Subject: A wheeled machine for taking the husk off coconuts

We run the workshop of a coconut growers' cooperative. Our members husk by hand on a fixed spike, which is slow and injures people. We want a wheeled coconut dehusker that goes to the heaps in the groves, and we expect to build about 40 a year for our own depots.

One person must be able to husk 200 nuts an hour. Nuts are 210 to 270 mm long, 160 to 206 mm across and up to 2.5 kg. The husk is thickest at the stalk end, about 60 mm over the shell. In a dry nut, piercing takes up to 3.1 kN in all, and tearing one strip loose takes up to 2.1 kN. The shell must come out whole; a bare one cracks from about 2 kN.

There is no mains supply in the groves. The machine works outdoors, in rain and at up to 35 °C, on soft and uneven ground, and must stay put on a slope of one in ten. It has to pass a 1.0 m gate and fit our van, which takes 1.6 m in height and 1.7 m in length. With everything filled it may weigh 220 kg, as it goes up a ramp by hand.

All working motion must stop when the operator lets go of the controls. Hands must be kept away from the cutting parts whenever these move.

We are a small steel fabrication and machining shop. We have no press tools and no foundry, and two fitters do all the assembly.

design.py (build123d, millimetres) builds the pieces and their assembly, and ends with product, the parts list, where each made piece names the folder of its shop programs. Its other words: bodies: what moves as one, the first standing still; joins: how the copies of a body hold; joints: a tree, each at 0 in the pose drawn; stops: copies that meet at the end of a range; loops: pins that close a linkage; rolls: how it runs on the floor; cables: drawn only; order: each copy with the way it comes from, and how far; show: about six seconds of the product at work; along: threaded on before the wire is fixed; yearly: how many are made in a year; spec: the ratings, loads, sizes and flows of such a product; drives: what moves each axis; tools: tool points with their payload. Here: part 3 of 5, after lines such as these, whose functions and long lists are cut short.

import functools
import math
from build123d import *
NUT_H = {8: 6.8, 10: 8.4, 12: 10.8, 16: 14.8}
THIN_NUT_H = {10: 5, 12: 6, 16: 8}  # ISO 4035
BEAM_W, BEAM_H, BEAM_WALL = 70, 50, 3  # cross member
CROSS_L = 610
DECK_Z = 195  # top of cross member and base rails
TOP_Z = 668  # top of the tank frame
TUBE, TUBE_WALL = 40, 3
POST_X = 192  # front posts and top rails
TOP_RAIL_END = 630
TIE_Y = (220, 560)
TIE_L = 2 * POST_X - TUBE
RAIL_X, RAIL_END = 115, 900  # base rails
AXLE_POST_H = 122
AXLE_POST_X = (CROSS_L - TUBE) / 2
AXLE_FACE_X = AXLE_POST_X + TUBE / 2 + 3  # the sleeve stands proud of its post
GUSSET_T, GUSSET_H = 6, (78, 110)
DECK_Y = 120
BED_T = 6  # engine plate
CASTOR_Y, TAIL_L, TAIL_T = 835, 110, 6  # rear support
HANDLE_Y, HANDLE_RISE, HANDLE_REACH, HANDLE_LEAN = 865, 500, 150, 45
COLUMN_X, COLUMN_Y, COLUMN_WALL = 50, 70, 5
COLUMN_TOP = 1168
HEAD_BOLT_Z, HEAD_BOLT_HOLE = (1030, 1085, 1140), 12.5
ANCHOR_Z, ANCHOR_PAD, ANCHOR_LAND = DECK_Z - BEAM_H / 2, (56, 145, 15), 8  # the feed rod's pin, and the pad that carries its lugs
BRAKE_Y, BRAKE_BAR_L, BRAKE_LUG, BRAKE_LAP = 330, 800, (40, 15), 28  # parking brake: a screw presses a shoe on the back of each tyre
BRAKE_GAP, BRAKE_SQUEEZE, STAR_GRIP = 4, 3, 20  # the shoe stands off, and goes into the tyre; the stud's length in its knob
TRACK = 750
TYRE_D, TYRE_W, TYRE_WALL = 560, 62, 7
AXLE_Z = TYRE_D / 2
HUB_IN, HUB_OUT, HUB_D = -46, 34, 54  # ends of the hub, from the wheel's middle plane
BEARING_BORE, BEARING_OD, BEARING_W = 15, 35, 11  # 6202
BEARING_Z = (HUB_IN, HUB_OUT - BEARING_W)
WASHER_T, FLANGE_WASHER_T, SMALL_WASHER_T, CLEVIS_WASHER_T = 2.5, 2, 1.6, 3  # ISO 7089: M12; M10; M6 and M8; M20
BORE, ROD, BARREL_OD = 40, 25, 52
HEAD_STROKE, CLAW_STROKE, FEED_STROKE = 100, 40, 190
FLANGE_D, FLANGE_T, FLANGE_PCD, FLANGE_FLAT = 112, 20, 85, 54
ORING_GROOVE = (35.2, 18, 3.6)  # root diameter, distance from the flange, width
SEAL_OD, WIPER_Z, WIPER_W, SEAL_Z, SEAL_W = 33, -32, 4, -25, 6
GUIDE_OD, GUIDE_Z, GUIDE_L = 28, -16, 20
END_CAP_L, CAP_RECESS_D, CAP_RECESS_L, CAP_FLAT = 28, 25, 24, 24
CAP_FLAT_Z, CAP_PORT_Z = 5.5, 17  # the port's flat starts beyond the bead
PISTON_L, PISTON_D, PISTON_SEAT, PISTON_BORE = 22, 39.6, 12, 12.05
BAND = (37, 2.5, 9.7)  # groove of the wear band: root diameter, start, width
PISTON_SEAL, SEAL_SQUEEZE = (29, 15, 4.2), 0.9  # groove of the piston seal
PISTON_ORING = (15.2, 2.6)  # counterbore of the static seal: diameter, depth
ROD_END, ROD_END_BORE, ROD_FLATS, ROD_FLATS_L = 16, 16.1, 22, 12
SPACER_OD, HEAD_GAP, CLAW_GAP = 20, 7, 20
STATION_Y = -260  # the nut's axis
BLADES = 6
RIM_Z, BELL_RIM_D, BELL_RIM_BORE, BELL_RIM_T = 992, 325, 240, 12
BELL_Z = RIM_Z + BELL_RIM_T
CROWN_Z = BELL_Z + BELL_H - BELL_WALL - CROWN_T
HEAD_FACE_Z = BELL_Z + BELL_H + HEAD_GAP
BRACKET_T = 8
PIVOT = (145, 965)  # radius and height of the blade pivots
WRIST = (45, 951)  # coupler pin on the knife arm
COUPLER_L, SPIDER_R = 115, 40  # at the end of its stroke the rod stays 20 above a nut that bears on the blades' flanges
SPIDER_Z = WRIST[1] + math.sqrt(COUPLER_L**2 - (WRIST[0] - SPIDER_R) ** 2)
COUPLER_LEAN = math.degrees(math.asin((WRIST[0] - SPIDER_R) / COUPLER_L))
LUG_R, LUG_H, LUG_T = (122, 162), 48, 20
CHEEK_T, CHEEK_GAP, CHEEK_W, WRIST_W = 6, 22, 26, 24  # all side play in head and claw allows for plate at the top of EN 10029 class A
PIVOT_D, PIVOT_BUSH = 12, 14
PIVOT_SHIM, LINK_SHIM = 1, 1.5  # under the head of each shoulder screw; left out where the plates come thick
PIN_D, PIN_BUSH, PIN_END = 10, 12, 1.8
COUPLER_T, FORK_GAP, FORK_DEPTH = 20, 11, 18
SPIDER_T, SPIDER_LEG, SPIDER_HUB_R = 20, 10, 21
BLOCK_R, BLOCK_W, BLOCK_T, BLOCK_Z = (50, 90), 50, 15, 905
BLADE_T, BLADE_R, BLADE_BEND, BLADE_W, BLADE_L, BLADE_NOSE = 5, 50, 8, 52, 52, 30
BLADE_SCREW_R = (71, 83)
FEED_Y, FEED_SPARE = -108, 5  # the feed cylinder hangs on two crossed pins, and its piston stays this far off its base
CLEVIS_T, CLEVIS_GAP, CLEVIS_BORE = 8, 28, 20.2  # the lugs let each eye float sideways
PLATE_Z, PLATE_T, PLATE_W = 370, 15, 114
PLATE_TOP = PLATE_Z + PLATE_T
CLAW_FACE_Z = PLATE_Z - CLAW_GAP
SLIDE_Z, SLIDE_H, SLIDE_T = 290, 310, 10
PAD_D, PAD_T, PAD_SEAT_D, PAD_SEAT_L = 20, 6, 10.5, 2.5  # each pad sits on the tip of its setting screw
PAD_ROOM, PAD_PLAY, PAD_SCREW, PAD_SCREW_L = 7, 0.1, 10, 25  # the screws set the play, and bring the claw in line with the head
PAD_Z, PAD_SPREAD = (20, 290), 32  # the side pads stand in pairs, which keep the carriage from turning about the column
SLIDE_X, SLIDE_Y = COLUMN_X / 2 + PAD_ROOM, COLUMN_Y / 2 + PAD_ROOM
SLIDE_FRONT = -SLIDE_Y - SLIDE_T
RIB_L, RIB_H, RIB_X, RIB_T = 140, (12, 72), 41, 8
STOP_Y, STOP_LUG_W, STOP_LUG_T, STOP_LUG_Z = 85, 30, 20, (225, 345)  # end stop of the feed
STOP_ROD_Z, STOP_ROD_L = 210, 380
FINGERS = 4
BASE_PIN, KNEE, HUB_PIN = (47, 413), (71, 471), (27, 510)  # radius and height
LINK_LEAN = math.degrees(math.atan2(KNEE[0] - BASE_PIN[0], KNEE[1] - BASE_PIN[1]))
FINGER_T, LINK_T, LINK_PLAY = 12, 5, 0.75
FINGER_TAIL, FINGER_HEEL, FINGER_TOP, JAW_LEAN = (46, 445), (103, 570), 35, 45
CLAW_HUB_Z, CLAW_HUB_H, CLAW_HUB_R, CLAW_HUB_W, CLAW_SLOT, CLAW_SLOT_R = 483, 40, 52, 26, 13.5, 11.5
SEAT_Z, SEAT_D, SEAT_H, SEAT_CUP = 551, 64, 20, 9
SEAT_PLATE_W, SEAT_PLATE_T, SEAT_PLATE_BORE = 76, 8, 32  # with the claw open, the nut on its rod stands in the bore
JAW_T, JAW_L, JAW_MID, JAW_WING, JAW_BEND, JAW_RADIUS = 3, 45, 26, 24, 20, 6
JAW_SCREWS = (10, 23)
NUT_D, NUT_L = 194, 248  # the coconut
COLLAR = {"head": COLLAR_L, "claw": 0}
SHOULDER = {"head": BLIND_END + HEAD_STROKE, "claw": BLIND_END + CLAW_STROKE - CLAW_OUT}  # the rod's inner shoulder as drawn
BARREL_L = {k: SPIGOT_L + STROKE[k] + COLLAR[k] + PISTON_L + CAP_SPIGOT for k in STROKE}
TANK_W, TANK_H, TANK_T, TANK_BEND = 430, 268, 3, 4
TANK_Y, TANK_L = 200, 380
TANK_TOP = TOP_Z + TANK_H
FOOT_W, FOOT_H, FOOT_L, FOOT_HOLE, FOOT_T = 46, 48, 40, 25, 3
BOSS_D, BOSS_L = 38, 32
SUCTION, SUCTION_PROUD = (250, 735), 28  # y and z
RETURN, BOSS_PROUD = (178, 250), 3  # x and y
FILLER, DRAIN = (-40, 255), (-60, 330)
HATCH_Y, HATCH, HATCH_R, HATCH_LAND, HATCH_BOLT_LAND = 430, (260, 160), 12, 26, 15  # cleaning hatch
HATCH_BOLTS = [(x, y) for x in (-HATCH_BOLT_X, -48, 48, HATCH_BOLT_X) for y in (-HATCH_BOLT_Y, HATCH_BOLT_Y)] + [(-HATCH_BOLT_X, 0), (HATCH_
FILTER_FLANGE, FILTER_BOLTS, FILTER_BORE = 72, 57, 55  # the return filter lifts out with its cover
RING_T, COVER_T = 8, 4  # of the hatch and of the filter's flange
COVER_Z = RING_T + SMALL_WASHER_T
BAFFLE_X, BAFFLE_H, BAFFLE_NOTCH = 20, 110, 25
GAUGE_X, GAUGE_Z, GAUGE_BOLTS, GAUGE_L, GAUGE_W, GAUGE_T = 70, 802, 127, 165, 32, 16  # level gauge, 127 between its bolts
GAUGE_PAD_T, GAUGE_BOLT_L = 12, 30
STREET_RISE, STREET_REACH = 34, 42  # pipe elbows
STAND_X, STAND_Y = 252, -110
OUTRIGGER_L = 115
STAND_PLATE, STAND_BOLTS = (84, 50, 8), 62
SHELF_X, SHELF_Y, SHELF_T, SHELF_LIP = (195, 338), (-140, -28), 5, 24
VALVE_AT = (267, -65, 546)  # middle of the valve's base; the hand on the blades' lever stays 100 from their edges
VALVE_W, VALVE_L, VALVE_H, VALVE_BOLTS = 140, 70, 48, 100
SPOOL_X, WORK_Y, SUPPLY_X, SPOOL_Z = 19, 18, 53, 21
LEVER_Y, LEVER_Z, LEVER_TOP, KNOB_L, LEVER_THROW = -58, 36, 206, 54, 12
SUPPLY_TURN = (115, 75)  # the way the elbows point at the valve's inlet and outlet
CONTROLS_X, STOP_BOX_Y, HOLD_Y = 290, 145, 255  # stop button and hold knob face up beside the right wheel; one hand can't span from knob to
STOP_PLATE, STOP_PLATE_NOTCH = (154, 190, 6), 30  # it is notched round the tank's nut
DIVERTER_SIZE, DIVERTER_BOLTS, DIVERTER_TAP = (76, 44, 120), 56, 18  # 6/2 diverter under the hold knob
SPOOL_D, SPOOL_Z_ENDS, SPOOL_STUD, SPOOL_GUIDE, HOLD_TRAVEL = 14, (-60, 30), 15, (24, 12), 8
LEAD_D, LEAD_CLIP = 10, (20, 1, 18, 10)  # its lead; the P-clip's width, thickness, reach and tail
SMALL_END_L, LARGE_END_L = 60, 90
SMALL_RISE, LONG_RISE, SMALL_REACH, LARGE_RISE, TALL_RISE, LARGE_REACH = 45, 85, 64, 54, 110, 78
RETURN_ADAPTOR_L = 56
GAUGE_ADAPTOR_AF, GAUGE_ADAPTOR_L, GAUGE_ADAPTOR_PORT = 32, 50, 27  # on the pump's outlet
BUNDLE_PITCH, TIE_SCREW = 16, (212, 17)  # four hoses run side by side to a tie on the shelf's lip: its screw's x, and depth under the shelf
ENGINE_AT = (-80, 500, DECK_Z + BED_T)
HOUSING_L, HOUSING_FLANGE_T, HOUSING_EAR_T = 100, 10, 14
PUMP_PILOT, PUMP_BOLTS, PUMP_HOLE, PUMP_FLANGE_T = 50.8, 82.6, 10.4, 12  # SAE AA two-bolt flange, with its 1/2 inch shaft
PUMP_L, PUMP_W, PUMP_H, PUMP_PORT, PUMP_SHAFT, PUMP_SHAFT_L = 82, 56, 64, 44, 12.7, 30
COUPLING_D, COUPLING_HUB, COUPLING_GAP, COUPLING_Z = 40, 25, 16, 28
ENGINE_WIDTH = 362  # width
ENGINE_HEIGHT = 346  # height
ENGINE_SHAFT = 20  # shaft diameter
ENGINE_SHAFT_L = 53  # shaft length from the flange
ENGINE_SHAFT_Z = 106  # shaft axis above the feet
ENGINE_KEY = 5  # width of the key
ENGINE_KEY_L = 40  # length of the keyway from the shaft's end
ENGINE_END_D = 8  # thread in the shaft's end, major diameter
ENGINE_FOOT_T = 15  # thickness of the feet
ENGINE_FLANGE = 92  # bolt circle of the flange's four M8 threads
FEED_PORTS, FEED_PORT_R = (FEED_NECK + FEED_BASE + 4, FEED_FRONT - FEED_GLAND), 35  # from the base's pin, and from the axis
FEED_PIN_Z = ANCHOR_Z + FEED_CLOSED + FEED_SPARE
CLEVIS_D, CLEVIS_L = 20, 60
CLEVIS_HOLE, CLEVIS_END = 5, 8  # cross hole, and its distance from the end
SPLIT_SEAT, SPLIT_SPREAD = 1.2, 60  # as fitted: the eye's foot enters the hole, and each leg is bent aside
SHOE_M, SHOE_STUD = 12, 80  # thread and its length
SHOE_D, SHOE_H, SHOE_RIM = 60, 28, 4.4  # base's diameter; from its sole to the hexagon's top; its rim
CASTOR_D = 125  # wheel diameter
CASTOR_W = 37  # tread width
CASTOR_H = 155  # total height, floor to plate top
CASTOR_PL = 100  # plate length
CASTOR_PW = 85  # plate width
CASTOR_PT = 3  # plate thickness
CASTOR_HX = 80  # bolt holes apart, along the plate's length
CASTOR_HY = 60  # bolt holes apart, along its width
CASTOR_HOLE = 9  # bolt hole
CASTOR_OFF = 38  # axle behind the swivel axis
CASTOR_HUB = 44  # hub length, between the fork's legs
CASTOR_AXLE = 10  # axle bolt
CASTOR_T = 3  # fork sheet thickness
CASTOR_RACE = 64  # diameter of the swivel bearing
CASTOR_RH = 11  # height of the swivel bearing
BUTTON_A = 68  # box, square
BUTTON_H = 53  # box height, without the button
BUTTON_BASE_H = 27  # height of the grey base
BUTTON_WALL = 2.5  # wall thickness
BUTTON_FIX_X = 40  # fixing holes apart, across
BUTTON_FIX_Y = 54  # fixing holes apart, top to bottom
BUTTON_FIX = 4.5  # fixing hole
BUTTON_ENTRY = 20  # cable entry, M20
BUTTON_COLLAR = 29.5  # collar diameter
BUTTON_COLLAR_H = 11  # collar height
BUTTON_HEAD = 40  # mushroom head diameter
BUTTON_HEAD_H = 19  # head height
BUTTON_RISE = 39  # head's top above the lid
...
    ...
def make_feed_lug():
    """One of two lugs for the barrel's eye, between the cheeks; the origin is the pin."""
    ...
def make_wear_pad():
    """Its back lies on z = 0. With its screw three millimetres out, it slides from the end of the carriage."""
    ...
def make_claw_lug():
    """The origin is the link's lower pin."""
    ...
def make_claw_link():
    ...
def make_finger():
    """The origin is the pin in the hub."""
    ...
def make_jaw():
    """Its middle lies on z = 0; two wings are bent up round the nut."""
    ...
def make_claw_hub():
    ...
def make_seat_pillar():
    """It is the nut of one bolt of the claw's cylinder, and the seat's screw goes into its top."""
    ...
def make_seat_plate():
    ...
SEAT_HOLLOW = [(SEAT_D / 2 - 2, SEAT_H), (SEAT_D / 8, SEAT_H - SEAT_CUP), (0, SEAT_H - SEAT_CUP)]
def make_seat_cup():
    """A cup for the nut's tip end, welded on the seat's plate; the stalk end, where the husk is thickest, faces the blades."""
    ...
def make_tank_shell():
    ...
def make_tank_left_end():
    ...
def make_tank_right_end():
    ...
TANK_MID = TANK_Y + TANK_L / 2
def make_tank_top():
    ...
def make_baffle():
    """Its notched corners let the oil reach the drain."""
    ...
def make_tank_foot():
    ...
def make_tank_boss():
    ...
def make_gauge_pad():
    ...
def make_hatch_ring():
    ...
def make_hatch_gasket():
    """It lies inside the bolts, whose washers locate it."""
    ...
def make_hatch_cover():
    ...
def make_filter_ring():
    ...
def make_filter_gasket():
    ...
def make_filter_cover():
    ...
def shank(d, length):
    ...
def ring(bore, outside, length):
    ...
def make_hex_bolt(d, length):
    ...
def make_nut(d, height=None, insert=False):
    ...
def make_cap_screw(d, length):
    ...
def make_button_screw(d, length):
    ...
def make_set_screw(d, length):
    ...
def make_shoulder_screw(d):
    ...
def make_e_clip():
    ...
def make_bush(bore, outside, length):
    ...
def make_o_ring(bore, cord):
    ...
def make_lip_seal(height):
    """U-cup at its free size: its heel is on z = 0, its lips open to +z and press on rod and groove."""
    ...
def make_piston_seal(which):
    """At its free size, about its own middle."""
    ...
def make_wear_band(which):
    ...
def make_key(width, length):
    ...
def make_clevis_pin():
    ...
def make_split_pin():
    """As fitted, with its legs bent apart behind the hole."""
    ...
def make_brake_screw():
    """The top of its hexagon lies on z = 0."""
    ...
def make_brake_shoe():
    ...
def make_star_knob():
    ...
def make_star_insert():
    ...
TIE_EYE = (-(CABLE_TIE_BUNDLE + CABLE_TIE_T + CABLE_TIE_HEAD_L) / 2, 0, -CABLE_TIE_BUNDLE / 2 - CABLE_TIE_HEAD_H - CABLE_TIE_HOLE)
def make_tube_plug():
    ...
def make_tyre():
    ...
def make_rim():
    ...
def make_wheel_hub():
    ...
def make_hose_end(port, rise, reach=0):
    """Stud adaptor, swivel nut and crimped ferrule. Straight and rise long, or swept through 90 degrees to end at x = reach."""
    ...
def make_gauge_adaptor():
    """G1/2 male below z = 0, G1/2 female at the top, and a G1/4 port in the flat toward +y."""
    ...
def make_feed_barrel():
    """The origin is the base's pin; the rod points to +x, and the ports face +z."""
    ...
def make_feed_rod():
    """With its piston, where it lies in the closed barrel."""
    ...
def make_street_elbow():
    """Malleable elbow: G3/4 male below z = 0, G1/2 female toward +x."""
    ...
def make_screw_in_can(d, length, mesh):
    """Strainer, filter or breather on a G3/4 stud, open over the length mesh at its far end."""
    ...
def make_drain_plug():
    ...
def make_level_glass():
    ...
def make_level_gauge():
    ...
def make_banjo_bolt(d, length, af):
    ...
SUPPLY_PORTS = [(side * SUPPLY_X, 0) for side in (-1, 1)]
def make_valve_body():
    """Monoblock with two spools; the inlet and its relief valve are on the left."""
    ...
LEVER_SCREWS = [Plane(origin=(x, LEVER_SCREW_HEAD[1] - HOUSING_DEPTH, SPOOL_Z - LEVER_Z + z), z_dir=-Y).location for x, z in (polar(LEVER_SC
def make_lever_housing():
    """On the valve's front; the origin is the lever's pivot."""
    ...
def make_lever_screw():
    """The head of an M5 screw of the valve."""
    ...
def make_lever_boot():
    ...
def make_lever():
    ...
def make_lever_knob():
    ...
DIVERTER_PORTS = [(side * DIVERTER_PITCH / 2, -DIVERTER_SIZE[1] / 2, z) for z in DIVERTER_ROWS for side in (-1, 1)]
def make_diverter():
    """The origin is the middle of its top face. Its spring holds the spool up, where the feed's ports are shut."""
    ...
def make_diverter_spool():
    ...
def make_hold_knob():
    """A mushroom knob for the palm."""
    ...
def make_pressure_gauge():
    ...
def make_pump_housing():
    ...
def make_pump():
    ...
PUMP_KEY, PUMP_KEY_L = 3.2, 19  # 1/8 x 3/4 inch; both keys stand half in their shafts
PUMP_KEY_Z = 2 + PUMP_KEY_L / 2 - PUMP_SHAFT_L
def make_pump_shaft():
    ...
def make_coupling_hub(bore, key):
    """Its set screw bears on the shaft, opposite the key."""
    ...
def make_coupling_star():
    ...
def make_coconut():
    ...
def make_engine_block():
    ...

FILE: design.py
def make_engine_covers():
    with BuildPart() as covers:
        for grow, deep, mode in ((0, 78, Mode.ADD), (-2, 76, Mode.SUBTRACT)):
            with BuildSketch(Plane.YZ.offset(-127)):
                with Locations((0, ENGINE_SHAFT_Z)):
                    Circle(98 + grow)
                    Rectangle(165 + grow, 130 + 2 * grow, rotation=25, align=(Align.MIN, Align.CENTER))  # leads air to the cylinder
            extrude(amount=-deep, mode=mode)
        with Locations(Location((-205, 0, ENGINE_SHAFT_Z), (0, -90, 0))):
            Cylinder(80, 45, align=(Align.CENTER, Align.CENTER, Align.MIN))  # recoil starter
            with PolarLocations(54, 12):
                with Locations((0, 0, 45)):
                    Box(34, 9, 12, mode=Mode.SUBTRACT)
        with Locations(Location((-228, -60, ENGINE_SHAFT_Z + 75), (0, 90, 0))):
            Box(16, 40, 16)  # pull handle
        with Locations((-160, 155, 283)):
            Box(112, 130, 96)  # air cleaner
        fillet(covers.faces().sort_by(Axis.Z)[-1].edges(), 14)
    return covers.part


def make_engine_tank():
    with BuildPart() as tank:
        with BuildSketch(Plane.XY.offset(232)) as outline:
            with Locations((-122, -23)):
                RectangleRounded(208, ENGINE_WIDTH - 148, 30)
        extrude(amount=ENGINE_HEIGHT - 246)
        fillet(tank.faces().sort_by(Axis.Z)[-1].edges(), 18)
        offset(amount=-1.5, openings=tank.faces().sort_by(Axis.Z)[0])  # hollow
        extrude(outline.sketch, amount=1.5)
        with Locations((-122, -23, ENGINE_HEIGHT)):
            Cylinder(29, 15, align=(Align.CENTER, Align.CENTER, Align.MAX))  # filler cap
    return tank.part


def make_engine_shaft():
    with BuildPart() as shaft:
        with Locations(Location((-28, 0, ENGINE_SHAFT_Z), (0, 90, 0))):
            Cylinder(ENGINE_SHAFT / 2, ENGINE_SHAFT_L + 28, align=(Align.CENTER, Align.CENTER, Align.MIN))
        chamfer(shaft.faces().sort_by(Axis.X)[-1].edges(), 1)
        with Locations((ENGINE_SHAFT_L, 0, ENGINE_SHAFT_Z + ENGINE_SHAFT / 2 - ENGINE_KEY / 2)):
            Box(ENGINE_KEY_L, ENGINE_KEY, ENGINE_KEY, align=(Align.MAX, Align.CENTER, Align.MIN), mode=Mode.SUBTRACT)  # keyway
        with Locations(Location((ENGINE_SHAFT_L - 25, 0, ENGINE_SHAFT_Z), (0, 90, 0))):
            Cylinder(ENGINE_END_D / 2, 25, align=(Align.CENTER, Align.CENTER, Align.MIN), mode=Mode.SUBTRACT)
    return shaft.part


def make_castor_plate():
    with BuildPart() as plate:
        with Locations((0, 0, -CASTOR_PT / 2)):
            Box(CASTOR_PL, CASTOR_PW, CASTOR_PT)
        fillet(plate.edges().filter_by(Axis.Z), 2.5 * CASTOR_PT)
        with GridLocations(CASTOR_HX, CASTOR_HY, 2, 2):
            Hole(CASTOR_HOLE / 2)
        with Locations((0, 0, -CASTOR_PT)):  # upper ball race
            Cone(0.36 * CASTOR_RACE, 0.46 * CASTOR_RACE, 0.45 * CASTOR_RH, rotation=(180, 0, 0), align=(Align.CENTER, Align.CENTER, Align.MIN))
        floor = CASTOR_PT + CASTOR_RH + CASTOR_T
        with Locations((0, 0, -floor / 2 - 0.2)):  # king pin, riveted under the fork
            Cylinder(CASTOR_AXLE / 2 + 1, floor + 0.4 - CASTOR_PT)
        with Locations((0, 0, -floor - 0.2)):
            Cone(0.8 * CASTOR_AXLE + 1, 0.6 * CASTOR_AXLE, 0.3 * CASTOR_AXLE, rotation=(180, 0, 0), align=(Align.CENTER, Align.CENTER, Align.MIN))
        Cylinder(0.8 * CASTOR_AXLE, CASTOR_PT, mode=Mode.SUBTRACT)  # the pin's head lies sunk in the plate
    return plate.part


def make_castor_fork():
    top, axle = -CASTOR_PT - CASTOR_RH, CASTOR_D / 2 - CASTOR_H
    with BuildPart() as fork:
        with BuildSketch(Plane.YZ):  # bent sheet: a crown and two legs
            with Locations((0, top - CASTOR_H)):
                RectangleRounded(CASTOR_HUB + 2 * CASTOR_T, 2 * CASTOR_H, 2.5 * CASTOR_T)
                RectangleRounded(CASTOR_HUB, 2 * CASTOR_H - 2 * CASTOR_T, 1.5 * CASTOR_T, mode=Mode.SUBTRACT)
        extrude(amount=2 * CASTOR_D, both=True)
        with BuildSketch(Plane.XZ):  # outline from the side
            with Locations((-CASTOR_OFF, axle)):
                Circle(1.3 * CASTOR_AXLE)
            with Locations((0, top - CASTOR_RH / 2)):
                Rectangle(CASTOR_RACE, CASTOR_RH)
            with Locations((-CASTOR_OFF - 0.2 * CASTOR_D, axle + 0.49 * CASTOR_D + 6)):
                Circle(5)
            make_hull()
        extrude(amount=CASTOR_D, both=True, mode=Mode.INTERSECT)
        with Locations((-CASTOR_RACE / 2 - CASTOR_D, 0, top)):  # the crown is open above the pedal
            Box(2 * CASTOR_D, CASTOR_HUB, 6 * CASTOR_T, mode=Mode.SUBTRACT)
        with Locations((0, 0, top)):  # lower ball race
            Cone(CASTOR_RACE / 2, 0.46 * CASTOR_RACE, 0.5 * CASTOR_RH, align=(Align.CENTER, Align.CENTER, Align.MIN))
        with Locations((0, 0, top)):
            Cylinder(CASTOR_AXLE / 2 + 1.1, 3 * CASTOR_RH, mode=Mode.SUBTRACT)
        with Locations(Location((-CASTOR_OFF, 0, axle), (90, 0, 0))):
            Cylinder(CASTOR_AXLE / 2, CASTOR_HUB + 2 * CASTOR_T + 1.6 * CASTOR_AXLE)
        for side in (-1, 1):  # bolt head and nut
            with BuildSketch(Plane((-CASTOR_OFF, side * (CASTOR_HUB / 2 + CASTOR_T), axle), (1, 0, 0), (0, side, 0))):
                RegularPolygon(0.8 * CASTOR_AXLE, 6, major_radius=False)
            extrude(amount=0.65 * CASTOR_AXLE)
        with Locations(Location((-CASTOR_OFF - 0.2 * CASTOR_D, 0, axle + 0.49 * CASTOR_D + 6), (90, 0, 0))):
            Cylinder(2.5, CASTOR_HUB + 2 * CASTOR_T + 2)  # the pedal's rivet
    return fork.part


def make_castor_wheel():
    with BuildPart() as wheel:
        with Locations(Location((-CASTOR_OFF, 0, CASTOR_D / 2 - CASTOR_H), (90, 0, 0))):
            Cylinder(CASTOR_D / 2, CASTOR_W)
        fillet(wheel.edges().filter_by(GeomType.CIRCLE), 0.16 * CASTOR_W)
        for side in (-1, 1):
            with Locations(Location((-CASTOR_OFF, side * CASTOR_W / 2, CASTOR_D / 2 - CASTOR_H), (90, 0, 0))):
                Cylinder(0.38 * CASTOR_D, 0.06 * CASTOR_W, mode=Mode.SUBTRACT)  # the rim lies in from the tread
                Cylinder(0.33 * CASTOR_D, 0.6 * CASTOR_W, mode=Mode.SUBTRACT)
        with Locations(Location((-CASTOR_OFF, 0, CASTOR_D / 2 - CASTOR_H), (90, 0, 0))):
            Cylinder(0.9 * CASTOR_AXLE + 2, CASTOR_HUB - 0.4)
            Cylinder(CASTOR_AXLE / 2 + 0.1, 2 * CASTOR_HUB, mode=Mode.SUBTRACT)
    return wheel.part


def make_castor_pedal():
    x, z = -CASTOR_OFF - 0.2 * CASTOR_D, 0.99 * CASTOR_D - CASTOR_H + 6  # its rivet in the fork
    tip = -CASTOR_OFF - CASTOR_D / 2 - 22.7
    with BuildPart() as pedal:
        with BuildSketch(Plane.XZ):
            with Locations((x, z)):
                Circle(4)
            with Locations((x - 0.18 * CASTOR_D, z - 2)):
                Circle(1.3)
            make_hull()
        extrude(amount=CASTOR_HUB / 2 - 0.4, both=True)
        with BuildSketch(Plane.XZ):  # tread plate for the foot
            with Locations((x - 0.18 * CASTOR_D, z - 2), (tip, z - 0.1 * CASTOR_D)):
                Circle(1.3)
            make_hull()
        extrude(amount=CASTOR_HUB / 2 - 0.4, both=True)
        with Locations(Location((x, 0, z), (90, 0, 0))):
            Cylinder(2.6, 2 * CASTOR_HUB, mode=Mode.SUBTRACT)
    return pedal.part


def make_button_base():
    with BuildPart() as base:
        with BuildSketch():
            RectangleRounded(BUTTON_A, BUTTON_A, 5)
        extrude(amount=BUTTON_BASE_H)
        with BuildSketch(Plane.XY.offset(BUTTON_WALL)):
            RectangleRounded(BUTTON_A - 2 * BUTTON_WALL, BUTTON_A - 2 * BUTTON_WALL, 5 - BUTTON_WALL / 2)
        extrude(amount=BUTTON_BASE_H, mode=Mode.SUBTRACT)
        with GridLocations(BUTTON_FIX_X, BUTTON_FIX_Y, 2, 2):
            Cylinder(BUTTON_FIX / 2, 4 * BUTTON_WALL, mode=Mode.SUBTRACT)
        with Locations(Location((0, 0, BUTTON_BASE_H / 2), (90, 0, 0))):
            Cylinder(BUTTON_ENTRY / 2, BUTTON_A, align=DOWN, mode=Mode.SUBTRACT)
    return base.part


def make_button_lid():
    with BuildPart() as lid:
        with BuildSketch(Plane.XY.offset(BUTTON_BASE_H)):
            RectangleRounded(BUTTON_A, BUTTON_A, 5)
        extrude(amount=BUTTON_H - BUTTON_BASE_H)
        fillet(lid.edges().group_by(Axis.Z)[-1], 2)
        with BuildSketch(Plane.XY.offset(BUTTON_BASE_H)):
            RectangleRounded(BUTTON_A - 2 * BUTTON_WALL, BUTTON_A - 2 * BUTTON_WALL, 5 - BUTTON_WALL / 2)
        extrude(amount=BUTTON_H - BUTTON_BASE_H - BUTTON_WALL, mode=Mode.SUBTRACT)
        with Locations((0, 0, BUTTON_H)):
            Cylinder(11.1, 4 * BUTTON_WALL, mode=Mode.SUBTRACT)
            with GridLocations(BUTTON_A - 13, BUTTON_A - 13, 2, 2):  # sunk lid screws
                Cylinder(3, 3, mode=Mode.SUBTRACT)
    return lid.part


def make_button_collar():
    with BuildPart() as collar:
        with Locations((0, 0, BUTTON_H)):
            Cylinder(BUTTON_COLLAR / 2, BUTTON_COLLAR_H, align=(Align.CENTER, Align.CENTER, Align.MIN))
        fillet(collar.edges().group_by(Axis.Z)[-1], 1.2)
        with Locations((0, 0, BUTTON_H - 10)):
            Cylinder(11, 10, align=(Align.CENTER, Align.CENTER, Align.MIN))
        with Locations((0, 0, BUTTON_H - 9)):  # fixing ring under the lid
            Cylinder(14.5, 9 - BUTTON_WALL, align=(Align.CENTER, Align.CENTER, Align.MIN))
        with Locations((0, 0, BUTTON_H + BUTTON_COLLAR_H)):
            Cylinder(9.15, 2 * BUTTON_TRAVEL + 2, mode=Mode.SUBTRACT)
    return collar.part


def make_button_head():
    top = BUTTON_H + BUTTON_RISE
    with BuildPart() as head:
        with Locations((0, 0, top - BUTTON_HEAD_H / 2)):
            Cylinder(BUTTON_HEAD / 2, BUTTON_HEAD_H)
        fillet(head.edges().group_by(Axis.Z)[-1], 0.5 * BUTTON_HEAD_H)
        fillet(head.edges().group_by(Axis.Z)[0], 1.5)
        with Locations((0, 0, BUTTON_H + BUTTON_COLLAR_H - 0.8)):
            Cylinder(9, BUTTON_RISE - BUTTON_COLLAR_H - 2, align=(Align.CENTER, Align.CENTER, Align.MIN))
        with BuildSketch(Plane.XY.offset(top)):  # arrows that show the way to turn
            for a in (0, 120, 240):
                SlotArc(CenterArc((0, 0), 0.19 * BUTTON_HEAD, a, 60), 0.035 * BUTTON_HEAD)
                with Locations(Location((0.19 * BUTTON_HEAD * math.cos(math.radians(a)), 0.19 * BUTTON_HEAD * math.sin(math.radians(a)), 0), (0, 0, a + 30))):
                    RegularPolygon(0.07 * BUTTON_HEAD, 3)
        extrude(amount=-0.7, mode=Mode.SUBTRACT)
    return head.part


# ================================================================ where things stand
def at(origin, z_dir=Z, x_dir=None):
    return Location(Plane(origin=origin, x_dir=x_dir or (X if abs(Vector(z_dir).X) < 0.5 else Y), z_dir=z_dir))


def about_nut(angle, z=0):
    return Pos(0, STATION_Y, z) * Rot(0, 0, angle)


def radial(angle, point, side=0):
    """In an upright plane through the nut's axis: x outward, y up, z along the pin."""
    return about_nut(angle) * at((point[0], -side, point[1]), -Y, X)


def through(angle, point, width):
    """A shoulder screw across a linkage of that width, with its head toward the operator."""
    turn = Rot(0 if math.cos(math.radians(angle)) > -0.1 else 180, 0, 0)
    return radial(angle, point) * turn * Pos(0, 0, -width / 2)


def lift(z):
    return Pos(0, 0, z)


FLIP = Rot(180, 0, 0)
SIDES = (-1, 1)
ARMS = [360 * k / BLADES for k in range(BLADES)]
CLAWS = [360 * k / FINGERS for k in range(FINGERS)]
CLAW_W = FINGER_T + 2 * (LINK_PLAY + LINK_T)
SPIDER_PIN = (SPIDER_R, SPIDER_Z)
WHEELS = [at((s * TRACK / 2, 0, AXLE_Z), s * X) for s in SIDES]
AXLES = [at((s * AXLE_FACE_X, 0, AXLE_Z), s * X) for s in SIDES]
CASTOR = at((0, CASTOR_Y, CASTOR_H), Z, -Y)
CYLINDER = {"head": at((0, STATION_Y, HEAD_FACE_Z), Z, Y), "claw": at((0, STATION_Y, CLAW_FACE_Z), -Z, X)}
CAP = {k: c * lift(FLANGE_T + BARREL_L[k]) for k, c in CYLINDER.items()}
PISTON = {k: c * lift(SHOULDER[k] + COLLAR[k]) for k, c in CYLINDER.items()}
GLAND_PORT = {k: c * at((FLANGE_FLAT, 0, FLANGE_T / 2), X, -Z) for k, c in CYLINDER.items()}
CAP_PORT = {k: c * at((CAP_FLAT, 0, CAP_PORT_Z), X, -Z) for k, c in CAP.items()}
FLANGE_BOLTS = [Pos(x, y) for x, y, _ in flange_holes(0)]
SLIDE_MID = SLIDE_Z + SLIDE_H / 2
PADS = [at(Z * (SLIDE_Z + z) - way * SLIDE_Y, way) for way in (Y, -Y) for z in PAD_Z]
PADS += [at(Z * (SLIDE_Z + z) + Y * s * PAD_SPREAD / 2 - way * SLIDE_X, way) for way in (X, -X) for s in SIDES for z in PAD_Z]
FEED = at((0, FEED_Y, FEED_PIN_Z), X, -Z)
FEED_PORT_AT = [FEED * Pos(x, 0, FEED_PORT_R) for x in FEED_PORTS]
CLEVISES = [at((-CLEVIS_W / 2, FEED_Y, ANCHOR_Z), -X, Y), at((0, FEED_Y - CLEVIS_W / 2, FEED_PIN_Z), -Y, X)]
SPLIT_PINS = [at(place.position + way * (CLEVIS_L - CLEVIS_END) + Z * (CLEVIS_D / 2 - SPLIT_SEAT), Z, way.cross(Z)) for place, way in zip(CLEVISES, (X, Y))]

BRAKES = [at((s * TRACK / 2, TYRE_D / 2 + BRAKE_GAP + SHOE_H, AXLE_Z), Y) for s in SIDES]
PAD_BACK = PAD_ROOM - PAD_PLAY - PAD_T
JAWS = [radial(a, FINGER_HEEL) * at((0, 0, 0), (*polar(1, 270 - JAW_LEAN), 0), Z) * lift(-JAW_T) for a in CLAWS]
NUT_Z = SEAT_Z + SEAT_H + NUT_L / 2 * math.sqrt(1 - (2 * SEAT_HOLLOW[0][0] / NUT_D) ** 2)
STOP_NUT_Z = STOP_LUG_Z[1] + STOP_LUG_T + FEED_STROKE
ENGINE = at(ENGINE_AT, Z, -Y)
SHAFT = at(Vector(ENGINE_AT) + Z * ENGINE_SHAFT_Z, -Y, X)
PUMP = SHAFT * lift(HOUSING_L)
HUBS = [SHAFT * lift(COUPLING_Z), SHAFT * lift(COUPLING_Z + 2 * COUPLING_HUB + COUPLING_GAP) * Rot(0, 180, 0)]
BOSSES = [at((-TANK_W / 2 - SUCTION_PROUD, *SUCTION), -X, -Z), at((*RETURN, TANK_TOP + COVER_Z + COVER_T + BOSS_PROUD)),
          at((*FILLER, TANK_TOP + BOSS_PROUD)), at((*DRAIN, TOP_Z + 2 * TANK_T - BOSS_L), -Z)]
OUTLETS = [boss * at((STREET_REACH, 0, STREET_RISE), X, -Z) for boss in BOSSES[:2]]
FEET = [(s * POST_X, y, way) for y, way in ((TANK_Y, -1), (TANK_Y + TANK_L, 1)) for s in SIDES]
GAUGE = at((GAUGE_X, TANK_Y, GAUGE_Z), -Y, X)
HATCH_AT, FILTER_AT = Pos(0, HATCH_Y, TANK_TOP), Pos(*RETURN, TANK_TOP)
COVER_BOLTS = [HATCH_AT * Pos(x, y) for x, y in HATCH_BOLTS] + [FILTER_AT * Pos(x, y) for x, y, _ in grid(FILTER_BOLTS, FILTER_BOLTS, 0)]
VALVE = Pos(VALVE_AT)
LEVERS = [VALVE * Pos(s * SPOOL_X, LEVER_Y, LEVER_Z) for s in SIDES]
BUTTON = Pos(CONTROLS_X, STOP_BOX_Y, TOP_Z - TUBE)
DIVERTER = Pos(CONTROLS_X, HOLD_Y, TOP_Z - TUBE - STOP_PLATE[2])
PUMP_PORTS = [PUMP * at((0, s * PUMP_H / 2, PUMP_PORT), s * Y, s * X) for s in SIDES]
GAUGE_ADAPTOR = PUMP_PORTS[1] * Rot(0, 0, -90)
DIAL = GAUGE_ADAPTOR * at((0, GAUGE_ADAPTOR_AF / 2, GAUGE_ADAPTOR_PORT), Y)
CLIP_AT = Pos(POST_X, TANK_BOLT_Y[1], TOP_Z - TUBE) * FLIP
WIRE_GLAND = BUTTON * at((0, BUTTON_A / 2, BUTTON_BASE_H / 2), Y)

# hose ends, by kind
CLAW_ENDS = [GLAND_PORT["claw"], CAP_PORT["claw"]]
SMALL_ENDS = [*[DIVERTER * at(port, -Y) for port in DIVERTER_PORTS], FEED_PORT_AT[1]]
SMALL_ELBOWS = [GLAND_PORT["head"] * Rot(0, 0, -60), CAP_PORT["head"] * Rot(0, 0, -25), FEED_PORT_AT[0]]
VALVE_ENDS, LONG_VALVE_ENDS = ([VALVE * Pos(s * SPOOL_X, y, VALVE_H) * Rot(0, 0, 90) for s in SIDES] for y in (WORK_Y, -WORK_Y))  # all point back, away from the levers
TALL_ELBOWS = [VALVE * Pos(x, y, VALVE_H) * Rot(0, 0, turn) for (x, y), turn in zip(SUPPLY_PORTS, SUPPLY_TURN)]
PUMP_ELBOWS = [PUMP_PORTS[0], PUMP_PORTS[1] * lift(GAUGE_ADAPTOR_L) * Rot(0, 0, -20)]
RETURN_ELBOW = OUTLETS[1] * lift(RETURN_ADAPTOR_L)
TIE_SCREW_AT = at((TIE_SCREW[0], SHELF_Y[0], VALVE_AT[2] - TIE_SCREW[1]), -Y)
TIE_AT = TIE_SCREW_AT.position + X * TIE_EYE[2] + Y * TIE_EYE[0]


if __name__ == "__main__":
    beam_cap, axle_post, sleeve, post_cap, gusset = make_beam_cap(), make_axle_post(), make_axle_sleeve(), make_post_cap(), make_gusset()
    front_post, top_rail, top_tie, mid_post, base_rail = make_front_post(), make_top_rail(), make_top_tie(), make_mid_post(), make_base_rail()
    rail_sleeve, column_sleeve = make_rail_sleeve(), make_column_sleeve()
    stand_plate, tube_plug, stub_axle, bearing_spacer = make_stand_plate(), make_tube_plug(), make_stub_axle(), make_bearing_spacer()
    tyre, rim, wheel_hub = make_tyre(), make_rim(), make_wheel_hub()
    inner_ring, outer_ring = ring(BEARING_BORE, 21.4, BEARING_W), ring(22, BEARING_OD, BEARING_W)
    guide_bush, rod_seal, wiper = make_bush(ROD, GUIDE_OD, GUIDE_L), make_lip_seal(SEAL_W - 1), make_lip_seal(WIPER_W)
    piston_o_ring = make_o_ring(12, 2)
    head_spacer, claw_spacer, head_bracket = make_head_spacer(), make_claw_spacer(), make_head_bracket()
    pivot_lug, arm_cheek, blade_block, blade, coupler = make_pivot_lug(), make_arm_cheek(), make_blade_block(), make_blade(), make_coupler()
    wrist_pin, spider_pin, hub_pin, e_clip = make_wrist_pin(), make_spider_pin(), make_hub_pin(), make_e_clip()
    pivot_bush, long_bush, short_bush = make_bush(PIVOT_D, PIVOT_BUSH, LUG_T), make_bush(PIN_D, PIN_BUSH, COUPLER_T), make_bush(PIN_D, PIN_BUSH, SPIDER_LEG)
    pivot_screw, link_screw = make_shoulder_screw(PIVOT_D), make_shoulder_screw(PIN_D)
    pivot_washer, link_washer = ring(12.1, 18, PIVOT_SHIM), ring(10.1, 16, LINK_SHIM)
    axle_washer, flange_washer, clevis_washer = ring(13, 24, WASHER_T), ring(10.5, 20, FLANGE_WASHER_T), ring(21, 37, CLEVIS_WASHER_T)
    washer, cover_spacer = ring(8.4, 16, SMALL_WASHER_T), ring(6.4, 12, SMALL_WASHER_T)
    slide_side, rib, wear_pad, claw_lug, claw_link, finger, jaw = make_slide_side(), make_rib(), make_wear_pad(), make_claw_lug(), make_claw_link(), make_finger(), make_jaw()
    tank_foot, tank_boss, street_elbow = make_tank_foot(), make_tank_boss(), make_street_elbow()
    anchor, feed_cheek, feed_lug, clevis_pin, split_pin, seat_pillar = make_anchor(), make_feed_cheek(), make_feed_lug(), make_clevis_pin(), make_split_pin(), make_seat_pillar()
    brake_lug, brake_screw, brake_shoe, star_knob, star_insert = make_brake_lug(), make_brake_screw(), make_brake_shoe(), make_star_knob(), make_star_insert()
    lever_housing, lever_screw, lever_boot, lever, knob = make_lever_housing(), make_lever_screw(), make_lever_boot(), make_lever(), make_lever_knob()
    small_end, large_elbow = make_hose_end("G1/4", SMALL_END_L), make_hose_end("G1/2", LARGE_RISE, LARGE_REACH)
    valve_end, long_valve_end = make_hose_end("G3/8", SMALL_RISE, SMALL_REACH), make_hose_end("G3/8", LONG_RISE, SMALL_REACH)
    small_elbow, tall_elbow = make_hose_end("G1/4", SMALL_RISE, SMALL_REACH), make_hose_end("G1/2", TALL_RISE, LARGE_REACH)
    lock_nut = {d: make_nut(d, insert=True) for d in NUT_H}
    thin_nut = {d: make_nut(d, height) for d, height in THIN_NUT_H.items()}
    stop_nut, blade_screw, jaw_screw, seat_screw = make_nut(12), make_button_screw(6, 16), make_button_screw(5, 12), make_button_screw(8, 20)
    bolt, cap_screw = functools.cache(make_hex_bolt), functools.cache(make_cap_screw)
    gauge_bolt = make_banjo_bolt(10, GAUGE_BOLT_L, 17)
    castor_bolts = [Pos(x, CASTOR_Y + y, CASTOR_H) for x, y, _ in grid(CASTOR_HY, CASTOR_HX, 0)]
    stand_bolts = [Pos(STAND_X + s * STAND_BOLTS / 2, STAND_Y, DECK_Z) for s in SIDES]
    tank_bolts = [Pos(x, y + way * FOOT_HOLE, TOP_Z) for x, y, way in FEET]
    engine_bolts = [Pos(x, y, DECK_Z) for x, y in engine_feet()]
    head_bolts = [at((COLUMN_X / 2 + BRACKET_T, 0, z), X) for z in HEAD_BOLT_Z]

    assembly = Compound(children=[
        # chassis
        at((-CROSS_L / 2, 0, DECK_Z - BEAM_H / 2), X, Y) * make_cross_member(),  # Cross member-1
        *[at((s * CROSS_L / 2, 0, DECK_Z - BEAM_H / 2), s * X, Y) * beam_cap for s in SIDES],  # Beam cap
        *[Pos(s * AXLE_POST_X, 0, DECK_Z) * axle_post for s in SIDES],  # Axle post
        *[axle * FLIP * sleeve for axle in AXLES],  # Axle sleeve
        *[Pos(s * AXLE_POST_X, 0, DECK_Z + AXLE_POST_H) * post_cap for s in SIDES],  # Post cap
        *[at((s * (POST_X + TUBE / 2), s * GUSSET_T / 2, DECK_Z), -s * Y, s * X) * gusset for s in SIDES],  # Gusset
        *[Pos(s * POST_X, 0, DECK_Z) * front_post for s in SIDES],  # Front post
        *[at((s * POST_X, TOP_RAIL_END, TOP_Z - TUBE / 2), -Y, -X) * top_rail for s in SIDES],  # Top rail
        *[place * FLIP * rail_sleeve for place in tank_bolts],  # Rail sleeve
        *[at((-TIE_L / 2, y, TOP_Z - TUBE / 2), X, Y) * top_tie for y in TIE_Y],  # Top tie
        *[Pos(s * RAIL_X, TIE_Y[0], DECK_Z) * mid_post for s in SIDES],  # Mid post
        *[at((s * RAIL_X, BEAM_W / 2, DECK_Z - TUBE / 2), Y) * base_rail for s in SIDES],  # Base rail
        Pos(0, DECK_Y, DECK_Z) * make_deck(),  # Deck-1
        Pos(*BED_AT, DECK_Z) * make_engine_plate(),  # Engine plate-1
        Pos(0, CASTOR_Y, CASTOR_H + TAIL_T) * FLIP * make_tail_plate(),  # Tail plate-1
        Pos(0, HANDLE_Y, DECK_Z) * make_handle(),  # Handle-1
        lift(DECK_Z) * make_column(),  # Column-1
        *[at((-COLUMN_X / 2, 0, z), X) * column_sleeve for z in HEAD_BOLT_Z],  # Column sleeve
        lift(COLUMN_TOP) * make_column_cap(),  # Column cap-1
        *[at((x, FEED_Y, ANCHOR_Z), X, Y) * anchor for x in (-CLEVIS_W / 2, CLEVIS_GAP / 2)],  # Anchor
        at((0, -COLUMN_Y / 2, SLIDE_Z - ANCHOR_PAD[1] / 2), -Y) * make_anchor_pad(),  # Anchor pad-1
        Pos(0, COLUMN_Y / 2, STOP_LUG_Z[0]) * make_column_lug(),  # Column lug-1
        at((STAND_X, -BEAM_W / 2, DECK_Z - TUBE / 2), -Y) * make_outrigger(),  # Outrigger-1
        at((STAND_X, -BEAM_W / 2 - OUTRIGGER_L, DECK_Z - TUBE / 2), -Y) * make_outrigger_cap(),  # Outrigger cap-1
        *[Pos(STAND_X, STAND_Y, DECK_Z + k * STAND_PLATE[2]) * stand_plate for k in range(2)],  # Stand plate
        Pos(STAND_X, STAND_Y, STAND_Z) * make_stand_post(),  # Stand post-1
        at((SHELF_X[1], SHELF_Y[0], VALVE_AT[2]), -Z, -X) * make_valve_shelf(),  # Valve shelf-1
        *[place * lift(2 * STAND_PLATE[2]) * bolt(8, 30) for place in stand_bolts],  # Stand bolt
        *[place * FLIP * lock_nut[8] for place in stand_bolts],  # Stand nut
        Pos(*STOP_PLATE_AT, TOP_Z - TUBE - STOP_PLATE[2]) * make_button_plate(),  # Button plate-1
        at((-BRAKE_BAR_L / 2, BRAKE_Y + TUBE / 2, DECK_Z - 1.5 * TUBE), X, Y) * make_brake_bar(),  # Brake bar-1
        *[at((s * TRACK / 2, BRAKE_Y, AXLE_Z), -Y) * brake_lug for s in SIDES],  # Brake lug
        *[at((s * BRAKE_BAR_L / 2, BRAKE_Y + TUBE / 2, DECK_Z - 1.5 * TUBE), s * X) * tube_plug for s in SIDES],  # Brake bar plug
        *[at(end, Y) * tube_plug for s in SIDES for end in ((s * POST_X, TOP_RAIL_END, TOP_Z - TUBE / 2), (s * RAIL_X, RAIL_END, DECK_Z - TUBE / 2))],  # Tube plug
        # wheels and castor
        *[axle * stub_axle for axle in AXLES],  # Stub axle
        *[wheel * tyre for wheel in WHEELS],  # Tyre
        *[wheel * rim for wheel in WHEELS],  # Spoked rim
        *[wheel * wheel_hub for wheel in WHEELS],  # Wheel hub
        *[wheel * lift(z) * inner_ring for wheel in WHEELS for z in BEARING_Z],  # Bearing inner ring
        *[wheel * lift(z) * outer_ring for wheel in WHEELS for z in BEARING_Z],  # Bearing outer ring
        *[wheel * lift(HUB_IN + BEARING_W) * bearing_spacer for wheel in WHEELS],  # Bearing spacer
        *[wheel * lift(HUB_OUT) * axle_washer for wheel in WHEELS],  # Axle washer
        *[wheel * lift(HUB_OUT + WASHER_T) * lock_nut[12] for wheel in WHEELS],  # Axle nut
        CASTOR * make_castor_plate(),  # Castor plate-1
        CASTOR * make_castor_fork(),  # Castor fork-1
        CASTOR * make_castor_wheel(),  # Castor wheel-1
        CASTOR * make_castor_pedal(),  # Castor pedal-1
        *[place * lift(TAIL_T) * washer for place in castor_bolts],  # Castor washer
        *[place * lift(TAIL_T + SMALL_WASHER_T) * bolt(8, 20) for place in castor_bolts],  # Castor bolt
        *[place * lift(-CASTOR_PT) * FLIP * lock_nut[8] for place in castor_bolts],  # Castor nut
        *[place * brake_screw for place in BRAKES],  # Brake screw
        *[place * brake_shoe for place in BRAKES],  # Brake shoe
        *[place * lift(SHOE_STUD - STAR_GRIP - THIN_NUT_H[SHOE_M]) * thin_nut[SHOE_M] for place in BRAKES],  # Brake nut
        *[place * lift(SHOE_STUD - STAR_GRIP) * star_knob for place in BRAKES],  # Brake knob
        *[place * lift(SHOE_STUD - STAR_GRIP) * star_insert for place in BRAKES],  # Brake knob insert
        # cylinders: 1 head, 2 claw
        CYLINDER["head"] * make_head_gland(),  # Head gland-1
        CYLINDER["claw"] * make_claw_gland(),  # Claw gland-1
        CYLINDER["head"] * lift(FLANGE_T) * make_head_barrel(),  # Head barrel-1
        CYLINDER["claw"] * lift(FLANGE_T) * make_claw_barrel(),  # Claw barrel-1
        CAP["head"] * make_head_cap(),  # Head cap-1
        CAP["claw"] * make_claw_cap(),  # Claw cap-1
        CYLINDER["head"] * lift(SHOULDER["head"]) * make_head_rod(),  # Head rod-1
        CYLINDER["claw"] * lift(SHOULDER["claw"]) * make_claw_rod(),  # Claw rod-1
        CYLINDER["head"] * lift(SHOULDER["head"]) * make_stop_collar(),  # Stop collar-1
        PISTON["head"] * make_head_piston(),  # Head piston-1
        PISTON["claw"] * make_claw_piston(),  # Claw piston-1
        PISTON["head"] * lift(BAND[1] + 0.1) * make_wear_band("head"),  # Head wear band-1
        PISTON["claw"] * lift(BAND[1] + 0.1) * make_wear_band("claw"),  # Claw wear band-1
        PISTON["head"] * lift(PISTON_SEAL[1] + PISTON_SEAL[2] / 2) * make_piston_seal("head"),  # Head piston seal-1
        PISTON["claw"] * lift(PISTON_SEAL[1] + PISTON_SEAL[2] / 2) * make_piston_seal("claw"),  # Claw piston seal-1
        *[place * lift(PISTON_ORING[1] / 2) * piston_o_ring for place in PISTON.values()],  # Piston O-ring
        *[place * lift(PISTON_L) * lock_nut[12] for place in PISTON.values()],  # Piston nut
        *[place * lift(GUIDE_Z) * guide_bush for place in CYLINDER.values()],  # Guide bush
        *[place * lift(SEAL_Z) * rod_seal for place in CYLINDER.values()],  # Rod seal
        *[place * lift(WIPER_Z + WIPER_W) * FLIP * wiper for place in CYLINDER.values()],  # Wiper
        CYLINDER["head"] * lift(FLANGE_T + ORING_GROOVE[1] + ORING_GROOVE[2] / 2) * make_o_ring(39, 3),  # Head gland O-ring-1
        CYLINDER["claw"] * lift(FLANGE_T + ORING_GROOVE[1] + ORING_GROOVE[2] / 2) * make_o_ring(34, 3),  # Claw gland O-ring-1
        *[CYLINDER["head"] * hole * lift(-HEAD_GAP) * head_spacer for hole in FLANGE_BOLTS],  # Head spacer
        *[CYLINDER["claw"] * hole * lift(-CLAW_GAP) * claw_spacer for hole in FLANGE_BOLTS],  # Claw spacer
        *[CYLINDER["head"] * hole * lift(FLANGE_T) * flange_washer for hole in FLANGE_BOLTS],  # Head flange washer
        *[CYLINDER["head"] * hole * lift(FLANGE_T + FLANGE_WASHER_T) * cap_screw(10, 45) for hole in FLANGE_BOLTS],  # Head flange bolt
        *[CYLINDER["claw"] * hole * lift(FLANGE_T) * bolt(10, 70) for hole in FLANGE_BOLTS],  # Claw flange bolt
        # feed cylinder
        FEED * make_feed_barrel(),  # Feed barrel-1
        FEED * Pos(FEED_SPARE, 0) * Rot(90, 0, 0) * make_feed_rod(),  # Feed rod-1
        *[place * clevis_pin for place in CLEVISES],  # Clevis pin
        *[place * lift(-CLEVIS_W - CLEVIS_WASHER_T) * clevis_washer for place in CLEVISES],  # Clevis washer
        *[place * split_pin for place in SPLIT_PINS],  # Split pin
        # head
        about_nut(0, BELL_Z) * make_bell(),  # Bell-1
        about_nut(0, RIM_Z) * make_bell_rim(),  # Bell rim-1
        about_nut(0, CROWN_Z) * make_crown_plate(),  # Crown plate-1
        *[at((x, STATION_Y, BELL_Z), X, Y) * head_bracket for x in (-COLUMN_X / 2 - BRACKET_T, COLUMN_X / 2)],  # Head bracket
        *[place * bolt(12, 85) for place in head_bolts],  # Head bolt
        *[place * lift(-COLUMN_X - 2 * BRACKET_T) * FLIP * lock_nut[12] for place in head_bolts],  # Head nut
        *[radial(a, PIVOT, -LUG_T / 2) * pivot_lug for a in ARMS],  # Pivot lug
        *[radial(a, PIVOT, -LUG_T / 2) * pivot_bush for a in ARMS],  # Pivot bush
        *[radial(a, PIVOT, side) * arm_cheek for a in ARMS for side in (-ARM_W / 2, CHEEK_GAP / 2)],  # Arm cheek
        *[about_nut(a, BLOCK_Z) * Pos(BLOCK_MID, 0) * blade_block for a in ARMS],  # Blade block
        *[about_nut(a, BLOCK_Z - BLADE_L) * at((BLADE_R, 0, 0), X, Y) * blade for a in ARMS],  # Blade
        *[about_nut(a, BLOCK_Z - BLADE_T) * Pos(r, 0) * FLIP * blade_screw for a in ARMS for r in BLADE_SCREW_R],  # Blade screw
        *[through(a, PIVOT, ARM_W) * pivot_screw for a in ARMS],  # Pivot screw
        *[through(a, PIVOT, ARM_W) * lift(ARM_W) * pivot_washer for a in ARMS],  # Pivot washer
        *[through(a, PIVOT, ARM_W) * FLIP * lock_nut[10] for a in ARMS],  # Pivot nut
        *[radial(a, WRIST, -COUPLER_T / 2) * Rot(0, 0, 90 + COUPLER_LEAN) * coupler for a in ARMS],  # Coupler
        *[radial(a, WRIST, -COUPLER_T / 2) * long_bush for a in ARMS],  # Coupler bush
        *[radial(a, WRIST, -WRIST_GRIP / 2) * wrist_pin for a in ARMS],  # Wrist pin
        *[radial(a, WRIST, side) * Rot(0, 0, 180) * e_clip for a in ARMS for side in (-WRIST_GRIP / 2 - 1, WRIST_GRIP / 2)],  # Wrist clip
        about_nut(0, SPIDER_Z - SPIDER_T / 2) * make_spider(),  # Spider-1
        about_nut(0, SPIDER_Z - SPIDER_T / 2) * FLIP * thin_nut[ROD_END],  # Spider nut-1
        *[radial(a, SPIDER_PIN, -SPIDER_LEG / 2) * short_bush for a in ARMS],  # Spider bush
        *[radial(a, SPIDER_PIN, -SPIDER_GRIP / 2) * spider_pin for a in ARMS],  # Spider pin
        *[radial(a, SPIDER_PIN, side) * Rot(0, 0, 180) * e_clip for a in ARMS for side in (-SPIDER_GRIP / 2 - 1, SPIDER_GRIP / 2)],  # Spider clip
        # carriage
        about_nut(0, PLATE_Z) * make_claw_plate(),  # Claw plate-1
        at((0, -SLIDE_Y, SLIDE_MID), -Y) * make_slide_front(),  # Slide front-1
        at((0, SLIDE_Y + SLIDE_T, SLIDE_MID), -Y) * make_slide_back(),  # Slide back-1
        *[at((x, SIDE_SHIFT, SLIDE_MID), X, Y) * slide_side for x in (-SLIDE_X - SLIDE_T, SLIDE_X)],  # Slide side
        *[at((x, SLIDE_FRONT, PLATE_Z), X, Y) * rib for x in (-RIB_X - RIB_T, RIB_X)],  # Rib
        *[at((x, FEED_Y, FEED_PIN_Z), X, Y) * feed_cheek for x in (-SLIDE_X - CLEVIS_T, SLIDE_X)],  # Feed cheek
        *[at((0, FEED_Y + y, FEED_PIN_Z), -Y) * feed_lug for y in (-CLEVIS_GAP / 2, CLEVIS_W / 2)],  # Feed lug
        Pos(0, SLIDE_Y + SLIDE_T, STOP_LUG_Z[1]) * make_slide_lug(),  # Slide lug-1
        *[place * lift(PAD_BACK) * wear_pad for place in PADS],  # Wear pad
        *[place * lift(PAD_BACK + PAD_SEAT_L - PAD_SCREW_L) * FLIP * bolt(PAD_SCREW, PAD_SCREW_L) for place in PADS],  # Pad screw
        *[place * lift(-SLIDE_T) * FLIP * thin_nut[PAD_SCREW] for place in PADS],  # Pad nut
        Pos(0, STOP_Y, STOP_ROD_Z + STOP_ROD_L) * shank(12, STOP_ROD_L),  # Stop rod-1
        *[Pos(0, STOP_Y, z) * stop_nut for z in (STOP_LUG_Z[0] - NUT_H[12], STOP_LUG_Z[0] + STOP_LUG_T, STOP_NUT_Z, STOP_NUT_Z + NUT_H[12])],  # Stop nut
        # claw
        *[radial(a, BASE_PIN, -FINGER_T / 2) * claw_lug for a in CLAWS],  # Claw lug
        *[radial(a, BASE_PIN, -SPIDER_LEG / 2) * short_bush for a in CLAWS],  # Lug bush
        *[radial(a, BASE_PIN, side) * Rot(0, 0, 90 - LINK_LEAN) * claw_link for a in CLAWS for side in (-CLAW_W / 2, CLAW_W / 2 - LINK_T)],  # Claw link
        *[through(a, pin, CLAW_W) * link_screw for a in CLAWS for pin in (BASE_PIN, KNEE)],  # Link screw
        *[through(a, pin, CLAW_W) * lift(CLAW_W) * link_washer for a in CLAWS for pin in (BASE_PIN, KNEE)],  # Link washer
        *[through(a, pin, CLAW_W) * FLIP * lock_nut[8] for a in CLAWS for pin in (BASE_PIN, KNEE)],  # Link nut
        *[radial(a, HUB_PIN, -FINGER_T / 2) * finger for a in CLAWS],  # Finger
        *[radial(a, pin, -SPIDER_LEG / 2) * short_bush for a in CLAWS for pin in (HUB_PIN, KNEE)],  # Finger bush
        *[place * jaw for place in JAWS],  # Jaw
        *[place * Pos(0, y) * FLIP * jaw_screw for place in JAWS for y in JAW_SCREWS],  # Jaw screw
        about_nut(0, CLAW_HUB_Z) * make_claw_hub(),  # Claw hub-1
        *[radial(a, HUB_PIN, -HUB_GRIP / 2) * hub_pin for a in CLAWS],  # Hub pin
        *[radial(a, HUB_PIN, side) * Rot(0, 0, 180) * e_clip for a in CLAWS for side in (-HUB_GRIP / 2 - 1, HUB_GRIP / 2)],  # Hub clip
        about_nut(0, CLAW_HUB_Z + CLAW_HUB_H) * thin_nut[ROD_END],  # Hub nut-1
        *[about_nut(0, PLATE_TOP) * hole * seat_pillar for hole in FLANGE_BOLTS],  # Seat pillar
        about_nut(0, SEAT_Z - SEAT_PLATE_T) * make_seat_plate(),  # Seat plate-1
        *[about_nut(0, SEAT_Z) * hole * seat_screw for hole in FLANGE_BOLTS],  # Seat screw
        about_nut(0, SEAT_Z) * make_seat_cup(),  # Seat cup-1
        about_nut(0, NUT_Z) * make_coconut(),  # Coconut-1
        # oil tank
        Pos(0, TANK_Y, TOP_Z) * make_tank_shell(),  # Tank shell-1
        at((-TANK_W / 2, TANK_MID, TOP_Z + TANK_T), X, Y) * make_tank_left_end(),  # Tank left end-1
        at((TANK_W / 2 - TANK_T, TANK_MID, TOP_Z + TANK_T), X, Y) * make_tank_right_end(),  # Tank right end-1
        Pos(0, TANK_MID, TANK_TOP - TANK_T) * make_tank_top(),  # Tank top-1
        at((BAFFLE_X, TANK_MID, TOP_Z + TANK_T), X, Y) * make_baffle(),  # Baffle-1
        *[at((x, y, TOP_Z), Z, way * X) * tank_foot for x, y, way in FEET],  # Tank foot
        *[boss * FLIP * tank_boss for boss in BOSSES],  # Tank boss
        GAUGE * lift(-TANK_T - GAUGE_PAD_T) * make_gauge_pad(),  # Gauge pad-1
        HATCH_AT * make_hatch_ring(),  # Hatch ring-1

        HATCH_AT * lift(RING_T) * make_hatch_gasket(),  # Hatch gasket-1
        HATCH_AT * lift(COVER_Z) * make_hatch_cover(),  # Hatch cover-1
        FILTER_AT * make_filter_ring(),  # Filter ring-1
        FILTER_AT * lift(RING_T) * make_filter_gasket(),  # Filter gasket-1
        FILTER_AT * lift(COVER_Z) * make_filter_cover(),  # Filter cover-1
        *[place * lift(RING_T) * cover_spacer for place in COVER_BOLTS],  # Cover washer
        *[place * lift(COVER_Z + COVER_T) * bolt(6, 12) for place in COVER_BOLTS],  # Cover bolt
        *[place * lift(FOOT_T) * bolt(8, 55) for place in tank_bolts],  # Tank bolt
        *[place * lift(-TUBE - clip) * FLIP * lock_nut[8] for place, clip in zip(tank_bolts, (0, 0, 0, 2 * LEAD_CLIP[1]))],  # Tank nut
        *[boss * street_elbow for boss in BOSSES[:2]],  # Pipe elbow
        BOSSES[0] * lift(-BOSS_L) * FLIP * make_screw_in_can(54, 110, 82),  # Suction strainer-1
        BOSSES[1] * lift(-BOSS_L) * FLIP * make_screw_in_can(52, 200, 50),  # Return filter-1
        BOSSES[2] * make_screw_in_can(46, 42, 14),  # Filler breather-1
        BOSSES[3] * make_drain_plug(),  # Drain plug-1
        GAUGE * make_level_gauge(),  # Level gauge-1
        GAUGE * make_level_glass(),  # Level glass-1
        *[GAUGE * Pos(0, s * GAUGE_BOLTS / 2, GAUGE_T) * gauge_bolt for s in SIDES],  # Gauge bolt
        # power pack
        ENGINE * make_engine_block(),  # Engine-1
        ENGINE * make_engine_covers(),  # Engine covers-1
        ENGINE * make_engine_tank(),  # Fuel tank-1
        ENGINE * make_engine_shaft(),  # Crankshaft-1
        *[place * lift(BED_T + ENGINE_FOOT_T) * washer for place in engine_bolts],  # Engine washer
        *[place * FLIP * bolt(8, 35) for place in engine_bolts],  # Engine bolt
        *[place * lift(BED_T + ENGINE_FOOT_T + SMALL_WASHER_T) * lock_nut[8] for place in engine_bolts],  # Engine nut
        SHAFT * at((0, (ENGINE_SHAFT - ENGINE_KEY) / 2, ENGINE_SHAFT_L - ENGINE_KEY_L / 2), Y, Z) * make_key(ENGINE_KEY, ENGINE_KEY_L),  # Engine key-1
        PUMP * at((0, (PUMP_SHAFT - PUMP_KEY) / 2, PUMP_KEY_Z), Y, Z) * make_key(PUMP_KEY, PUMP_KEY_L),  # Pump key-1
        HUBS[0] * make_coupling_hub(ENGINE_SHAFT, ENGINE_KEY),  # Engine hub-1
        HUBS[1] * make_coupling_hub(PUMP_SHAFT, PUMP_KEY),  # Pump hub-1
        HUBS[0] * lift(COUPLING_HUB) * make_coupling_star(),  # Coupling star-1
        HUBS[0] * at((0, -ENGINE_SHAFT / 2 - 8, COUPLING_HUB / 2), -Y) * make_set_screw(5, 8),  # Engine set screw-1
        HUBS[1] * at((0, -PUMP_SHAFT / 2 - 12, COUPLING_HUB / 2), -Y) * make_set_screw(5, 12),  # Pump set screw-1
        SHAFT * make_pump_housing(),  # Pump housing-1
        *[SHAFT * Pos(*polar(ENGINE_FLANGE / 2, 45 + 90 * k), HOUSING_FLANGE_T) * cap_screw(8, 20) for k in range(4)],  # Housing screw
        PUMP * make_pump(),  # Gear pump-1
        PUMP * make_pump_shaft(),  # Pump shaft-1
        *[PUMP * Pos(s * PUMP_BOLTS / 2, 0, PUMP_FLANGE_T) * cap_screw(10, 25) for s in SIDES],  # Pump screw
        # controls
        VALVE * make_valve_body(),  # Valve body-1
        *[place * lever_housing for place in LEVERS],  # Lever housing
        *[place * hole * lever_screw for place in LEVERS for hole in LEVER_SCREWS],  # Lever screw
        *[place * lever_boot for place in LEVERS],  # Lever boot
        *[place * lever for place in LEVERS],  # Lever
        *[place * lift(LEVER_TOP - LEVER_Z) * knob for place in LEVERS],  # Lever knob
        *[VALVE * Pos(s * VALVE_BOLTS / 2, 0, -SHELF_T) * FLIP * bolt(8, 16) for s in SIDES],  # Valve bolt
        DIVERTER * make_diverter(),  # Diverter-1
        DIVERTER * make_diverter_spool(),  # Diverter spool-1
        DIVERTER * lift(SPOOL_Z_ENDS[1]) * make_hold_knob(),  # Hold knob-1
        *[DIVERTER * Pos(s * DIVERTER_BOLTS / 2, 0, STOP_PLATE[2]) * bolt(8, 20) for s in SIDES],  # Diverter bolt
        GAUGE_ADAPTOR * make_gauge_adaptor(),  # Gauge adaptor-1
        DIAL * make_pressure_gauge(),  # Pressure gauge-1
